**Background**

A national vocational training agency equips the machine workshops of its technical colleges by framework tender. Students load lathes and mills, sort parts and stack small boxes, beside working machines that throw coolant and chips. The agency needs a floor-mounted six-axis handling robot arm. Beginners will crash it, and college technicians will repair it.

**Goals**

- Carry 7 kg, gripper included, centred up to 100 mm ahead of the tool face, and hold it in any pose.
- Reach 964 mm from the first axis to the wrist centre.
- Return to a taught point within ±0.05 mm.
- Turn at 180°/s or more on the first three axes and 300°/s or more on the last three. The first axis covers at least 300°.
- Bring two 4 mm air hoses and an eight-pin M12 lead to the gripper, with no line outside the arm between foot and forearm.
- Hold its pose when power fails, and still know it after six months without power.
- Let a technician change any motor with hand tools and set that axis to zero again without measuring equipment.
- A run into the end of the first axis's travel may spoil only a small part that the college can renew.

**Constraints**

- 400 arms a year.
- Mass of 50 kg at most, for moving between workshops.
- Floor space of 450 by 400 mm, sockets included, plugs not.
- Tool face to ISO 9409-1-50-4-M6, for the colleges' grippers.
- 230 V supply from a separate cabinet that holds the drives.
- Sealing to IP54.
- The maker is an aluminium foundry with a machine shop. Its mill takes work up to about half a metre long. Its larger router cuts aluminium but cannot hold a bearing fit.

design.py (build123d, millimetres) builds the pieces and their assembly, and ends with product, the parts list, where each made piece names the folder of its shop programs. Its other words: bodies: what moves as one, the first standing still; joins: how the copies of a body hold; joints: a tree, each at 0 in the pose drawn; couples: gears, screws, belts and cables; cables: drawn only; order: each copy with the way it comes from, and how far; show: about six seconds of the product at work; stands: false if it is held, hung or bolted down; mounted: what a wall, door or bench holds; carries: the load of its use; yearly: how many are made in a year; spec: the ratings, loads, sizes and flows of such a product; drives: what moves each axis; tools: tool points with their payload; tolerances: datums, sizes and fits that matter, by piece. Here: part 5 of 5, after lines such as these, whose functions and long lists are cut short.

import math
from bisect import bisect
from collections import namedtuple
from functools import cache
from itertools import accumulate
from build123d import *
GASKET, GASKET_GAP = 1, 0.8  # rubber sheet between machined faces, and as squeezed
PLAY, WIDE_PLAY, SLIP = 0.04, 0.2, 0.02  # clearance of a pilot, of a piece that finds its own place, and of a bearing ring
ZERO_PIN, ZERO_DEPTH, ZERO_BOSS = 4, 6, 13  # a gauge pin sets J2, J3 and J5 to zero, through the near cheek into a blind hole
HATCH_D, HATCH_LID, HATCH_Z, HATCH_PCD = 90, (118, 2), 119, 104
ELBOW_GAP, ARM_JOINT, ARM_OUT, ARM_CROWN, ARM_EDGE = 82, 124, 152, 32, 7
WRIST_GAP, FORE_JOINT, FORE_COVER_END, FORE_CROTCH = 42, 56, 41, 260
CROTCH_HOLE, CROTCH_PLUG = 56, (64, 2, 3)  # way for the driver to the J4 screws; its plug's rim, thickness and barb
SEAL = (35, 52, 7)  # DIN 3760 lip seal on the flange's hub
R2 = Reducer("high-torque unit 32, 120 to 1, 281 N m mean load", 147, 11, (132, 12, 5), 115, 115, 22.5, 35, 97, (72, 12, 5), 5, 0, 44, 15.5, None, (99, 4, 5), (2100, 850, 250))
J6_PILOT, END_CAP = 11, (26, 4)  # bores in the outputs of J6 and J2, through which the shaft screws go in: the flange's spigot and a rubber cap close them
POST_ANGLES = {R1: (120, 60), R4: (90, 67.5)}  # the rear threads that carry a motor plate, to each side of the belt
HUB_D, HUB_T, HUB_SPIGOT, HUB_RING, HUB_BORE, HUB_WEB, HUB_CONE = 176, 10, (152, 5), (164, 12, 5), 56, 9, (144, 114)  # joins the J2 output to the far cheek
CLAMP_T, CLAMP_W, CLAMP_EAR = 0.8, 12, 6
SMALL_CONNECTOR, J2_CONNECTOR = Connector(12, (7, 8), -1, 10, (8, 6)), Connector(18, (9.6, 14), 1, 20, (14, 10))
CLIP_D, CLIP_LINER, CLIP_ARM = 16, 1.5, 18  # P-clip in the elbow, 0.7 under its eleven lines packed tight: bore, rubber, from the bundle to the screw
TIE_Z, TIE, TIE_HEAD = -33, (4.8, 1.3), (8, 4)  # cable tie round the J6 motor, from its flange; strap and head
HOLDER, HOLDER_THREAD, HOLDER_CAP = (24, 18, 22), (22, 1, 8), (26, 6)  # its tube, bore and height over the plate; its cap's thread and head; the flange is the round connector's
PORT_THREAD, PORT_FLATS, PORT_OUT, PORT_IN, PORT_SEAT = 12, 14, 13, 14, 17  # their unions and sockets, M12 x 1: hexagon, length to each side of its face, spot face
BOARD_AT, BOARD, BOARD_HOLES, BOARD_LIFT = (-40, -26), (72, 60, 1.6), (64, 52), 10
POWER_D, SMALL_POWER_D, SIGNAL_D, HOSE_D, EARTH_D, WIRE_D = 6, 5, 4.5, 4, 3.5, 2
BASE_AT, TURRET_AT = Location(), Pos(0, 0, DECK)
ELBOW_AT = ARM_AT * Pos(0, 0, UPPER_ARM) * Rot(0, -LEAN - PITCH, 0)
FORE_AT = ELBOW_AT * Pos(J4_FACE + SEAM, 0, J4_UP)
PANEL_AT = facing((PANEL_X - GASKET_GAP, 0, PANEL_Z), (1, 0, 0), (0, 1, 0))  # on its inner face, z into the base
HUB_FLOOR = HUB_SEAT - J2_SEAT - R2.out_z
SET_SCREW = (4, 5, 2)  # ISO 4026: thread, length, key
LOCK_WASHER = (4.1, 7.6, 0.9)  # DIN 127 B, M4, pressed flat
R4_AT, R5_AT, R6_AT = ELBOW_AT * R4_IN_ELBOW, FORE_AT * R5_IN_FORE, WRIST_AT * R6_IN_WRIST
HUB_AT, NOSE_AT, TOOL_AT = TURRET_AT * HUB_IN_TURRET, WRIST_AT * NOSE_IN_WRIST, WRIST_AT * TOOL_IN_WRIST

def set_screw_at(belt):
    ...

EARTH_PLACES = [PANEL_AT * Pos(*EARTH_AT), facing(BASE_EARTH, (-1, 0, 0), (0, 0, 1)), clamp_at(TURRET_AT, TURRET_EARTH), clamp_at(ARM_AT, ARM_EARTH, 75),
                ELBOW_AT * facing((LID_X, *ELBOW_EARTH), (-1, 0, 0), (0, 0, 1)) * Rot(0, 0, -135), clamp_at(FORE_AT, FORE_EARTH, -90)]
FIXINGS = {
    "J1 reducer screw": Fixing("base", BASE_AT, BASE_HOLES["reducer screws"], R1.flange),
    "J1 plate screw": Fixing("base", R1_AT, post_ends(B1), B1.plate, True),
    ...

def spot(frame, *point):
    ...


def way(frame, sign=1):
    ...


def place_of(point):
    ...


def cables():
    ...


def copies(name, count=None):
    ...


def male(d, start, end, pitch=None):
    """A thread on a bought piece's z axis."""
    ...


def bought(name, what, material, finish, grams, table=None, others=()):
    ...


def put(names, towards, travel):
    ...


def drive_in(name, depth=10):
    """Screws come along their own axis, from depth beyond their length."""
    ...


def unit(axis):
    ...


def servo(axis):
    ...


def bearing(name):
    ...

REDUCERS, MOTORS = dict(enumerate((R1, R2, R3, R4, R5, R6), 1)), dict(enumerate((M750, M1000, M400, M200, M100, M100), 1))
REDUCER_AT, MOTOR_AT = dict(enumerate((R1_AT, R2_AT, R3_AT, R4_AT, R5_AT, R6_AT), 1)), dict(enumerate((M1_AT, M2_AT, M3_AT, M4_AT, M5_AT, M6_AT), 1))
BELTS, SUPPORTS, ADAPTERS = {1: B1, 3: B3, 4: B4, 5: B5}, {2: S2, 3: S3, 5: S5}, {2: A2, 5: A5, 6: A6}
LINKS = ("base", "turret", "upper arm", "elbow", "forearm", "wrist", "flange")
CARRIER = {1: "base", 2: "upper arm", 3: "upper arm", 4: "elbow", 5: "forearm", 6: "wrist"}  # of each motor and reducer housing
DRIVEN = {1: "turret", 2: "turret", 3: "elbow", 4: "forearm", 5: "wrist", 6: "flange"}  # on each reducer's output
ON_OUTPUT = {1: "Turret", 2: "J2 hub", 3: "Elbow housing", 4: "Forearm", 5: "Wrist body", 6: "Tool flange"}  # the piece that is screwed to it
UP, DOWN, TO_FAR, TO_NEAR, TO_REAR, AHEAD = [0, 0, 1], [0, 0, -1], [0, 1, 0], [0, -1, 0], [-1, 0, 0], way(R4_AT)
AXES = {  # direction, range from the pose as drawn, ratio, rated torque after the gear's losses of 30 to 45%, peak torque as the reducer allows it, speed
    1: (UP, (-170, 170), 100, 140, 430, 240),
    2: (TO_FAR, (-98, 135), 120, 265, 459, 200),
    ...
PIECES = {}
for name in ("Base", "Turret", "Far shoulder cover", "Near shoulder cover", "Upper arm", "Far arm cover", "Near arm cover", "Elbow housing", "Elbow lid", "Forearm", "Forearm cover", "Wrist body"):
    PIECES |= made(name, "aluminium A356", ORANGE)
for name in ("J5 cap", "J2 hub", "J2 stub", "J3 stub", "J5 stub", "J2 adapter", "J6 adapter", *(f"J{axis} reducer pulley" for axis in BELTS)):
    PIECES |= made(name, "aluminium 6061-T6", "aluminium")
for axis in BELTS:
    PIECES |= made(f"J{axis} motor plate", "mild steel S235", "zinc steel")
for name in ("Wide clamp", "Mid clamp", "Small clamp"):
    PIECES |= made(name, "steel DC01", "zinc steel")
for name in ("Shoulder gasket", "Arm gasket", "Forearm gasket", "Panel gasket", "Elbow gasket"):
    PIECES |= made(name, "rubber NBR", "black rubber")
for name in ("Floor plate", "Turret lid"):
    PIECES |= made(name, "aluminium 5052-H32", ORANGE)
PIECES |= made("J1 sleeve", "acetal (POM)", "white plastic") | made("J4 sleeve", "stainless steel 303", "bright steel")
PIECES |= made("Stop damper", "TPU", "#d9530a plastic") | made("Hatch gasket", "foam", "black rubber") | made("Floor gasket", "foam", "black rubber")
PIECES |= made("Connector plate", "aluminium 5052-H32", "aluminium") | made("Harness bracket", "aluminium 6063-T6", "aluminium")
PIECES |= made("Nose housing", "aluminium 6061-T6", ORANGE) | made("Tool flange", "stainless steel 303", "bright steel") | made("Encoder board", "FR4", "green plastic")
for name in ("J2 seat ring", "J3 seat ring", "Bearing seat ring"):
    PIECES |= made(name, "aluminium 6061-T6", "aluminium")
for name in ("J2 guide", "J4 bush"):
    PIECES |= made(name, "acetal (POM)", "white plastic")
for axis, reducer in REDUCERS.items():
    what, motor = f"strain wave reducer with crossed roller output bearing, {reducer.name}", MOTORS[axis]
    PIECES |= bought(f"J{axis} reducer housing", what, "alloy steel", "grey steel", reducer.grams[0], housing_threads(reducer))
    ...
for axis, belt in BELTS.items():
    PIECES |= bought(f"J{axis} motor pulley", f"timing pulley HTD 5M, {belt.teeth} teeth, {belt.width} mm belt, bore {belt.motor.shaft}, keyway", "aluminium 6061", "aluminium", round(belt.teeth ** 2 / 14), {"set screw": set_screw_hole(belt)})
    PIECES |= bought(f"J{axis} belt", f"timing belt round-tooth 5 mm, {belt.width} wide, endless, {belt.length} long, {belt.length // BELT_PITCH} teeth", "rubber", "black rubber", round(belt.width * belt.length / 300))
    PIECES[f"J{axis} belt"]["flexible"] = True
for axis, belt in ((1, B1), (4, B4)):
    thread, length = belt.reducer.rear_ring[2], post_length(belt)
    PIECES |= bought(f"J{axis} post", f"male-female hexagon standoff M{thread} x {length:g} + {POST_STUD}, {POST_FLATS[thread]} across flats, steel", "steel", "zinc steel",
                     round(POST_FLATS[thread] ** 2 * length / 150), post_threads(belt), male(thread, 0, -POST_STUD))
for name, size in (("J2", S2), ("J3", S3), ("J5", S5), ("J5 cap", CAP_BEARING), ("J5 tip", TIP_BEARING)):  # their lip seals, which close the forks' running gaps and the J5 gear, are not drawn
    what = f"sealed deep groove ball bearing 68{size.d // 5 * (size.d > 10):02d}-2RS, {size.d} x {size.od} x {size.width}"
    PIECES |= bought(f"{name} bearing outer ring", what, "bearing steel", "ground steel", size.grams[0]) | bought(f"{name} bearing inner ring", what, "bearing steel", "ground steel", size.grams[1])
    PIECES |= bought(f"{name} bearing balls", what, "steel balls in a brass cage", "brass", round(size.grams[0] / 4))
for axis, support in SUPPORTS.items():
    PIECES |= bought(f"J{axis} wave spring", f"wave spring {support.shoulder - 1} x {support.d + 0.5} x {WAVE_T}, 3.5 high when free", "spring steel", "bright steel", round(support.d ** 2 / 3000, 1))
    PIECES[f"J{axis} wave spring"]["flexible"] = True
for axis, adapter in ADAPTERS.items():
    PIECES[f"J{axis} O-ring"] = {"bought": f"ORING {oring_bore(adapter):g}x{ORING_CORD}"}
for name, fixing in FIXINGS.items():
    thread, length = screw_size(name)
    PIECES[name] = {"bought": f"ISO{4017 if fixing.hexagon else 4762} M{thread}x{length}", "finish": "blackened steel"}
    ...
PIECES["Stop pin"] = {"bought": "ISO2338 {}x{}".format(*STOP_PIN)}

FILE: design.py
PIECES["Set screw"] = {"bought": "ISO4026 M{}x{}".format(*SET_SCREW)}
PIECES |= bought("Lip seal", "rotary shaft seal {} x {} x {}, type A, nbr".format(*SEAL), "rubber", "black rubber", 18)
PIECES |= bought("Crotch plug", f"blanking grommet for a {CROTCH_HOLE} mm hole, NBR", "rubber", "black rubber", 12)
PIECES |= bought("Power socket", "heavy-duty connector, bulkhead housing 10B with 42-pole insert, 250 V 10 A", "aluminium", "grey paint", 150)
PIECES |= bought("Signal socket", "round flange socket, 26 poles, 60 V 3 A", "aluminium", "nickel", 35)
for name, grams in (("Power socket", 2), ("Signal socket", 0.6)):
    PIECES |= bought(f"{name} gasket", f"flange gasket of the {name.lower()}, NBR, {GASKET} thick", "rubber", "black rubber", grams)
PIECES |= bought("Battery", "lithium thionyl chloride cell ER17505 3.6 V 3.6 Ah, primary", "steel", "blue plastic", 28)
PIECES |= bought("Battery holder", "sealed panel battery holder for one 17505 cell, square flange, IP67", "PA6", "black plastic", 22,
                 others=[{**male(HOLDER_THREAD[0], -HOLDER[2], HOLDER_THREAD[2] + 1 - HOLDER[2], HOLDER_THREAD[1])[0], "male": False}])
PIECES |= bought("Battery cap", "screw cap of the battery holder, with seal and contact", "PA6", "black plastic", 7, others=male(HOLDER_THREAD[0], 0, HOLDER_THREAD[2], HOLDER_THREAD[1]))
PIECES |= bought("Air union", f"push-in bulkhead union M12 x 1 for {HOSE_D} mm tube, 10 bar, with seal", "brass", "nickel", 14, others=male(PORT_THREAD, 0, 5 - PORT_IN))
PIECES |= bought("Gripper socket", "circular connector M12 A, 8 pins, panel, front mount, 30 V, 2 A, with seal", "brass", "nickel", 14, others=male(PORT_THREAD, 0, 5 - PORT_IN))

for lead_name, connector in (("Lead", SMALL_CONNECTOR), ("J2 lead", J2_CONNECTOR)):
    for part, grams in zip(("socket", "plug"), connector.grams):
        PIECES |= bought(f"{lead_name} {part}", f"latching connector in two keyed ways, 6 power and 6 signal crimp contacts, 250 V {connector.amps} A, with screw fixing", "PBT", "white plastic", grams)
for name, material, finish, grams in (("Clip band", "zinc steel", "zinc steel", 8), ("Clip liner", "rubber", "black rubber", 2)):
    PIECES |= bought(name, f"long-leg cable clip DIN 3016 for a {CLIP_D} mm bundle, steel band {CLAMP_W} wide with rubber lining, M5", material, finish, grams)
PIECES |= bought("Cable tie", f"cable tie {TIE[0]} x 200, heat-stabilised nylon, 220 N", "pa66", "black plastic", 1.5)
PIECES |= bought("J2 end cap", "sealing end cap {} x {}, NBR".format(*END_CAP), "rubber", "black rubber", 3)
PIECES |= bought("Zero plug", f"blanking plug for a {ZERO_PIN} mm hole, NBR", "rubber", "black rubber", 0.2)
PIECES |= bought("Board spacer", f"aluminium round spacer M3 x {BOARD_LIFT}, plain, outside 6", "aluminium", "aluminium", 0.5)
PIECES |= bought("Earth terminal", "ring terminal M4, 2.5 to 6 mm2", "copper", "tin", 2)
PIECES |= bought("Lock washer", "spring lock washer M4, DIN 127 B, {} x {} x {}".format(*LOCK_WASHER), "zinc steel", "zinc steel", 0.2)
for size, grams in (("Wide", 1), ("Mid", 0.8), ("Small", 0.4)):
    PIECES |= bought(f"{size} tape", f"self-fusing rubber tape, {CLAMP_W} wide", "rubber", "black rubber", grams)

SEAT_RINGS = ["J2 seat ring-1", "J3 seat ring-1", "Bearing seat ring-1"]
BODIES = {
    "base": ["Base-1"],
    "turret": ["Turret-1", "Turret lid-1", "Hatch gasket-1", "J1 sleeve-1", "Wide clamp-2", "Wide tape-2", "Earth terminal-3", "Earth terminal-7", "Lock washer-3", "Zero plug-1",
               *copies("Shoulder gasket", 2), "Far shoulder cover-1", "Near shoulder cover-1", "J2 hub-1", "J2 end cap-1"],
    "upper arm": ["Upper arm-1", "Wide clamp-3", "Wide tape-3", "J2 lead socket-1", "J2 lead plug-1", "Lead socket-1", "Lead plug-1", "Earth terminal-4", "Earth terminal-8", "Lock washer-4", "Zero plug-2",
                  *SEAT_RINGS, "J2 guide-1", *copies("Arm gasket", 2), "Far arm cover-1", "Near arm cover-1"],
    "elbow": ["Elbow housing-1", "Elbow gasket-1", "Elbow lid-1", *copies("J4 post", 4), "Clip band-1", "Clip liner-1", "Earth terminal-5", "Earth terminal-9", "Lock washer-5"],
    "forearm": ["Forearm-1", "J4 sleeve-1", "J4 bush-1", "Crotch plug-1", "Mid clamp-1", "Mid tape-1", "Small clamp-1", "Small tape-1", "Lead socket-2", "Lead plug-2", "Earth terminal-6", "Lock washer-6", "Zero plug-3",
                *copies("Forearm gasket", 2), *copies("Forearm cover", 2), "Air union-3", "Air union-4", "Gripper socket-2", "J5 cap-1", "J5 O-ring-1"],
    "wrist": ["Wrist body-1", "Nose housing-1", "Lip seal-1", "Cable tie-1"],
    "flange": ["Tool flange-1"],
}
JOINTS, COUPLES = [], []
JOINS = [["Lip seal-1", "Nose housing-1", "press"], ["Crotch plug-1", "Forearm-1", "snap"], ["Stop pin-1", "Base-1", "press"], ["Stop damper-1", "Stop pin-1", "glue"],
         ["J2 end cap-1", "J2 reducer output-1", "press"], ["Cable tie-1", "J6 motor stator-1", "tie"],
         ["J4 sleeve-1", "Forearm-1", "press"], ["J4 bush-1", "J4 sleeve-1", "snap"], ["J2 guide-1", "Upper arm-1", "press"], *([ring, "Upper arm-1", "glue"] for ring in SEAT_RINGS),
         *([plug, link, "press"] for plug, link in zip(copies("Zero plug", 3), ("Turret-1", "Upper arm-1", "Forearm-1")))]
for axis, (direction, travel, ratio, *_) in AXES.items():
    (housing, output, wave), (stator, rotor, brake, encoder), carrier = unit(axis), servo(axis), CARRIER[axis]
    at = place_of(REDUCER_AT[axis].position)
    BODIES[carrier] += [housing, stator, brake, encoder]
    BODIES[DRIVEN[axis]] += [output, f"J{axis} dowel-1"]
    JOINS.append([f"J{axis} dowel-1", f"{ON_OUTPUT[axis]}-1", "press"])
    JOINTS += [{"name": f"J{axis}", "type": "hinge", "on": LINKS[axis - 1], "moves": LINKS[axis], "at": at, "axis": direction, "range": travel},
               {"name": f"J{axis} input", "type": "hinge", "on": carrier, "moves": f"J{axis} input", "at": at, "axis": direction}]
    COUPLES.append({"follows": f"J{axis} input", "drive": f"J{axis}", "ratio": ratio if axis == 2 else -ratio, "between": [wave, output], "unit": True})
    if axis in BELTS:
        BODIES[carrier] += [f"J{axis} motor plate-1", f"J{axis} belt-1"]
        BODIES[f"J{axis} input"] = [wave, f"J{axis} reducer pulley-1"]
        BODIES[f"J{axis} rotor"] = [rotor, f"J{axis} motor pulley-1", f"Set screw-{list(BELTS).index(axis) + 1}"]
        JOINTS.append({"name": f"J{axis} rotor", "type": "hinge", "on": carrier, "moves": f"J{axis} rotor", "at": place_of(MOTOR_AT[axis].position), "axis": direction})
        COUPLES.append({"follows": f"J{axis} rotor", "drive": f"J{axis} input", "between": [f"J{axis} motor pulley-1", f"J{axis} reducer pulley-1"], "belt": f"J{axis} belt-1"})
    else:
        BODIES[carrier] += [f"J{axis} adapter-1", f"J{axis} O-ring-1"]
        BODIES[f"J{axis} input"] = [wave, rotor]
    if axis in SUPPORTS:
        outer, inner, balls = bearing(f"J{axis}")
        BODIES[LINKS[axis - 1]] += [f"J{axis} stub-1", f"J{axis} wave spring-1", inner]
        BODIES[LINKS[axis]] += [outer, balls]
        JOINS.append([outer, SEAT_RINGS[2] if axis == 2 else BODIES[LINKS[axis]][0], "glue"])  # with a retaining compound that lets go when warmed
for name, link, seat in (("J5 cap", "forearm", "J5 cap-1"), ("J5 tip", "wrist", "J5 reducer output-1")):
    outer, inner, balls = bearing(name)
    BODIES[link] += [outer, balls]
    BODIES["J5 input"].append(inner)
    JOINS += [[inner, "J5 wave generator-1", "press"], [outer, seat, "glue"]]
for name, fixing in FIXINGS.items():
    BODIES[fixing.body] += copies(name)


def cap_steps():
    """The J5 input's bearings are pressed on by their inner rings. The tip's outer ring finds its own place: its retaining compound sets while the cap is held down."""
    return [put(bearing("J5 tip"), TO_NEAR, 15), {"group": "J5 cap", "steps": [{"put": ["J5 cap-1"]}, put(bearing("J5 cap"), TO_NEAR, 15), put("J5 O-ring-1", TO_NEAR, 10)]}, put("@J5 cap", TO_FAR, 20)]


def reducer_steps(axis):
    """A reducer with its posts or cap and its pulley, or its motor, built aside."""
    behind = way(REDUCER_AT[axis], -1)
    steps = [{"put": unit(axis)}]
    if axis in BELTS:
        posts = [put(copies(f"J{axis} post", 4), behind, 20)] if REDUCERS[axis] in POST_ANGLES else []
        return steps + posts + cap_steps() * (axis == 5) + [put(f"J{axis} reducer pulley-1", behind, 40), drive_in(f"J{axis} pulley screw", 30)]
    return steps + [{"group": f"J{axis} adapter", "steps": [{"put": [f"J{axis} adapter-1"]}, put(f"J{axis} O-ring-1", way(REDUCER_AT[axis]), 10)]},
                    put(f"@J{axis} adapter", behind, 20), drive_in(f"J{axis} adapter screw"), put(servo(axis), behind, 50), drive_in(f"J{axis} motor screw"), drive_in(f"J{axis} shaft screw", 30)]


def belt_on(axis):
    """The slack, endless belt is looped over the flange of the motor's pulley."""
    return {"put": [f"J{axis} belt-1"], "in_place": "wound"}


def motor_group(axis):
    """A motor on its plate, with its pulley. Where it will face its reducer it takes the belt along, which then slides onto that one's plain pulley."""
    shaft = way(MOTOR_AT[axis])
    return {"group": f"J{axis} motor", "steps": [{"put": servo(axis)}, put(f"J{axis} motor plate-1", shaft, 45), drive_in(f"J{axis} motor screw"), put(f"J{axis} motor pulley-1", shaft, 40),
                                                 put(f"Set screw-{list(BELTS).index(axis) + 1}", way(set_screw_at(BELTS[axis])), 15), *[belt_on(axis)] * (BELTS[axis].facing > 0)]}


def stub_in(axis, travel):
    """A stub with its wave spring."""
    return [{"group": f"J{axis} stub", "steps": [{"put": [f"J{axis} stub-1"]}, put(f"J{axis} wave spring-1", TO_FAR, 25)]}, put(f"@J{axis} stub", TO_NEAR, travel), drive_in(f"J{axis} stub screw")]


def clamp_on(tape, clamp, screws, travel):
    """The leads are threaded from the base outward, and each clamp is closed before the next; their crimped contacts are clicked into the plugs afterwards."""
    return [{"put": [tape], "in_place": "wound"}, put(clamp, TO_NEAR, travel), drive_in(screws)]


def earth_on(screw, *numbers):
    out = way(EARTH_PLACES[numbers[0] - 1])
    return [*(put(f"Earth terminal-{number}", out, 40) for number in numbers), put(f"Lock washer-{numbers[0]}", out, 40), drive_in(screw)]


def socket_on(name, gasket):
    return [put(gasket, TO_REAR, 30), put(f"{name}-1", TO_REAR, 50), drive_in(f"{name} screw")]


def lead_socket_on(name, number, screws):
    return [put([f"{name} socket-{number}", f"{name} plug-{number}"], TO_NEAR, 50), drive_in(screws)]


def with_bearing(link, axis, first=()):
    return {"group": link, "steps": [{"put": [f"{link}-1"]}, *first, put(bearing(f"J{axis}"), TO_NEAR, 30)]}


def dowel_in(axis):
    """The dowel is pressed home on the bench, with the driven piece's back on the anvil."""
    return put(f"J{axis} dowel-1", way(REDUCER_AT[axis], -1), 30)


def with_dowel(axis, *then):
    return {"group": ON_OUTPUT[axis], "steps": [{"put": [f"{ON_OUTPUT[axis]}-1"]}, dowel_in(axis), *then]}


def rings_in():
    """The bonding jig has a ground mandrel for each axis. That of J2 seats on the reducer's face and carries both rings, so that they set in line and square to it."""
    return [put(SEAT_RINGS[:2], TO_FAR, 50), put(SEAT_RINGS[2], TO_NEAR, 30)]


def covers_on(gaskets, far, near, far_screws, near_screws):
    return [put(f"{gaskets}-1", TO_FAR, 40), put(far, TO_FAR, 50), drive_in(far_screws), put(f"{gaskets}-2", TO_NEAR, 40), put(near, TO_NEAR, 50), drive_in(near_screws)]


def along(frame, *moves):
    return [place_of(spot(frame, *move) - frame.position) for move in moves]


ORDER = [
    {"put": ["Base-1"]}, put("Stop pin-1", UP, 40), put("Stop damper-1", UP, 30),
    {"group": "J1 reducer", "steps": reducer_steps(1)}, put("@J1 reducer", UP, 80), drive_in("J1 reducer screw"),
    motor_group(1), {"put": ["@J1 motor"], "path": along(BASE_AT, (0, 0, -20), (25, 0, 0), (0, 0, -190))}, drive_in("J1 plate screw"),
    put("J1 sleeve-1", UP, 90), with_dowel(1), put("@Turret", UP, 60), drive_in("J1 output screw", HATCH_Z),
    # The harness is clamped to its bracket on the bench, fed up through the sleeve, and led by hand through the open hatch into the near cheek.
    {"group": "bracket", "steps": [{"put": ["Harness bracket-1"]}, *clamp_on("Wide tape-1", "Wide clamp-1", "Base clamp screw", 30)]}, put("@bracket", DOWN, 170), drive_in("Bracket screw"),
    *clamp_on("Wide tape-2", "Wide clamp-2", "Shoulder clamp screw", 50), *earth_on("Turret earth screw", 3, 7),
    put("Hatch gasket-1", UP, 260), put("Turret lid-1", UP, 260), drive_in("Turret lid screw"),
    with_bearing("Upper arm", 2, [*rings_in(), put("J2 guide-1", TO_NEAR, 30)]), put("@Upper arm", UP, 260),
    {"group": "J2 drive", "steps": [*reducer_steps(2), put("J2 end cap-1", TO_FAR, 15)]}, put("@J2 drive", TO_FAR, 230), drive_in("J2 reducer screw"),
    with_dowel(2), put("@J2 hub", TO_FAR, 40), drive_in("J2 output screw"), drive_in("J2 hub screw"), *stub_in(2, 70),
    with_bearing("Elbow housing", 3, [dowel_in(3)]), put("@Elbow housing", UP, 200),
    {"group": "J3 reducer", "steps": reducer_steps(3)}, put("@J3 reducer", TO_FAR, 70), drive_in("J3 reducer screw"), drive_in("J3 output screw", 2 * ARM_JOINT),
    *stub_in(3, 70), motor_group(3), put("@J3 motor", TO_FAR, 150), drive_in("J3 plate screw"), belt_on(3),
    {"group": "J4 reducer", "steps": reducer_steps(4)}, put("@J4 reducer", AHEAD, 70), drive_in("J4 reducer screw"),
    motor_group(4), {"put": ["@J4 motor"], "path": along(ELBOW_AT, (-30, 0, 0), (0, 0, -12), (-52, 0, 0), (0, 0, -4), (-80, 0, 0))}, drive_in("J4 plate screw", 110),
    with_dowel(4, put("J4 sleeve-1", way(R4_AT, -1), 30)), put("@Forearm", AHEAD, 90), drive_in("J4 output screw", FORE_CROTCH), put("Crotch plug-1", AHEAD, 190),
    {"put": ["J4 bush-1"], "path": along(ELBOW_AT, (-30, 0, 0), (0, 0, -9), (-100, 0, 0))}, put(["Air union-3", "Air union-4", "Gripper socket-2"], way(FORE_AT, -1), 60),
    with_bearing("Wrist body", 5, [dowel_in(5)]), put("@Wrist body", AHEAD, 120),
    {"group": "J5 reducer", "steps": reducer_steps(5)}, put("@J5 reducer", TO_FAR, 50), drive_in("J5 reducer screw"), drive_in("J5 output screw", 2 * FORE_JOINT),
    *stub_in(5, 40), motor_group(5), put("@J5 motor", TO_FAR, 130), drive_in("J5 plate screw"), belt_on(5),
    {"group": "J6 drive", "steps": [*reducer_steps(6), {"put": ["Cable tie-1"], "in_place": "tied"}, put("Nose housing-1", AHEAD, 30), drive_in("J6 reducer screw"), put("Lip seal-1", AHEAD, 20),
                                    with_dowel(6), put("@Tool flange", AHEAD, 40), drive_in("Flange screw")]},
    put("@J6 drive", AHEAD, 140), drive_in("Nose screw"),
    *clamp_on("Wide tape-3", "Wide clamp-3", "Arm clamp screw", 60), *lead_socket_on("J2 lead", 1, "J2 socket screw"), *lead_socket_on("Lead", 1, "Arm socket screw"), *earth_on("Arm earth screw", 4, 8),
    put(["Clip band-1", "Clip liner-1"], way(R4_AT, -1), 30), drive_in("Elbow clip screw"), *earth_on("Elbow earth screw", 5, 9),
    *clamp_on("Mid tape-1", "Mid clamp-1", "Forearm clamp screw", 30), *earth_on("Forearm earth screw", 6),
    *clamp_on("Small tape-1", "Small clamp-1", "Loop clamp screw", 30), *lead_socket_on("Lead", 2, "Forearm socket screw"),
    *earth_on("Base earth screw", 2),
    {"group": "panel", "steps": [{"put": ["Connector plate-1"]}, put(["Air union-1", "Air union-2", "Gripper socket-1"], TO_REAR, 30), *socket_on("Power socket", "Power socket gasket-1"),
                                 *socket_on("Signal socket", "Signal socket gasket-1"), *socket_on("Battery holder", "Signal socket gasket-2"),
                                 put(copies("Board spacer", 4), way(PANEL_AT), 20), put("Encoder board-1", way(PANEL_AT), 20), drive_in("Board screw"), *earth_on("Earth screw", 1)]},
    put("Panel gasket-1", TO_REAR, 30), put("@panel", TO_REAR, 60), drive_in("Panel screw"), put("Battery-1", TO_REAR, 70), put("Battery cap-1", TO_REAR, 20),
    put("Floor gasket-1", DOWN, 30), put("Floor plate-1", DOWN, 30), drive_in("Floor screw"), put(copies("Zero plug", 3), TO_NEAR, 50),
    *covers_on("Shoulder gasket", "Far shoulder cover-1", "Near shoulder cover-1", "Far shoulder cover screw", "Near shoulder cover screw"),
    *covers_on("Arm gasket", "Far arm cover-1", "Near arm cover-1", "Far arm cover screw", "Near arm cover screw"),
    put("Elbow gasket-1", way(R4_AT, -1), 60), put("Elbow lid-1", way(R4_AT, -1), 80), drive_in("Elbow lid screw"),
    *covers_on("Forearm gasket", "Forearm cover-1", "Forearm cover-2", "Far forearm cover screw", "Near forearm cover screw"),
]

product = {
    "name": "Six-axis handling robot arm, 7 kg, 964 mm",
    "yearly": 400,
    "pieces": PIECES,
    "bodies": BODIES,
    "joins": JOINS,
    "joints": JOINTS,
    "couples": COUPLES,
    # The hub's dowel hole is reamed from its probed pilot, so that both go onto the reducer's output at once.
    "tolerances": {"J2 hub": {"general": "ISO 2768-mK", "datums": [[0, HUB_BORE / 2 + 5, HUB_FLOOR], [0, (R2.out_d + PLAY) / 2, HUB_FLOOR + 1]],
                              "features": [{"at": [0, (R2.out_d + PLAY) / 2, HUB_FLOOR + 1], "size": "H7", "position": 0.03},
                                           {"at": [R2.out_ring[0] / 2, 0, HUB_FLOOR - R2.dowel / 2], "size": "H7", "position": 0.02}]}},
    "drives": [{"joint": f"J{axis}", "by": servo(axis)[:2], "rated": rated, "peak": peak, "speed": speed, "brake": True} for axis, (_, _, _, rated, peak, speed) in AXES.items()],
    "tools": [{"on": "Tool flange-1", "at": place_of(TOOL_AT.position), "payload_kg": 7}],
    # Supply rails. All but the battery come from the control cabinet, through the sockets in the connector plate.
    # Motors: three phases at 230 V from one servo drive each. Rated and peak current: J1 4 and 12 A, J2 5.7 and 17 A, J3 2.6 and 8 A, J4 1.6 and 5 A, J5 and J6 1.1 and 3.3 A.
    #   One black cable runs from the power socket (10 A a pole, two poles a phase for J1 and J2) to each motor: U, V, W and earth, 0.75 mm2 on J1 to J3, 0.34 mm2 on J4 to J6.
    #   J2 (20 A a contact), J3 and J6 (10 A) part at a lead socket under a near cover; the plugs of J1, J4 and J5 are reached through the base's window, the elbow's lid and the forearm's window.
    # Brakes: 24 V, 2.1 A in all, from the cabinet's supply through the brake output of each drive, on a pair in the same black cable. They shut without current.
    # Encoders: 5 V, 0.9 A in all, from the drives. The thick grey cable takes this rail and six RS-485 pairs from the signal socket to the encoder board,
    #   and one green cable takes it from there to each encoder with its pair and the battery rail.
    # Battery: 3.6 V, 0.6 mA with the power off, by its holder's two leads to the encoder board, where a diode bars charging and a resistor limits the current.
    #   It is changed from outside with the power on; 0.47 F bridge six minutes without.
    # Gripper: 24 V, 1 A and six signals in the thin grey cable, fused in the cabinet, and two blue air hoses at 6 bar, from the connector plate to the well under the forearm.
    # Earth: yellow wire of 2.5 mm2 from the power socket to a screw of its own in connector plate, base, turret, upper arm, elbow and forearm.
    #   The wrist, which no other lead enters, is earthed through its motor's cable. Fuses for motors and brakes are in the cabinet.
    # Stop: the two-channel stop circuit of cabinet and pendant takes the torque from all six drives and cuts the brake rail. The arm has no button, fan or other sensor.
    "cables": cables(),
    "order": ORDER,
    "show": [{"move": {"J1": -50, "J2": 45, "J3": -5, "J5": 50}, "seconds": 1.2}, {"move": {"J2": 68, "J3": -8, "J5": 30, "J6": 90}, "seconds": 0.7},
             {"move": {"J2": 15, "J3": -10, "J5": 85}, "seconds": 0.8}, {"move": {"J1": 125, "J4": 90, "J5": 45, "J6": -180}, "seconds": 1.4},
             {"move": {"J2": 55, "J3": -5, "J4": 0, "J5": 40}, "seconds": 0.9}, {"move": {"J1": 0, "J2": 0, "J3": 0, "J5": 0, "J6": 0}, "seconds": 1.3}],
    "carries": [{"on": ["Tool flange-1"], "newtons": 69}],
    "stands": False,
    "mounted": ["Base-1"],
    "spec": {"grams": 50000, "volts": 230, "ip": 54, "mates": [["Tool flange-1", "PCD 50"]]},
}
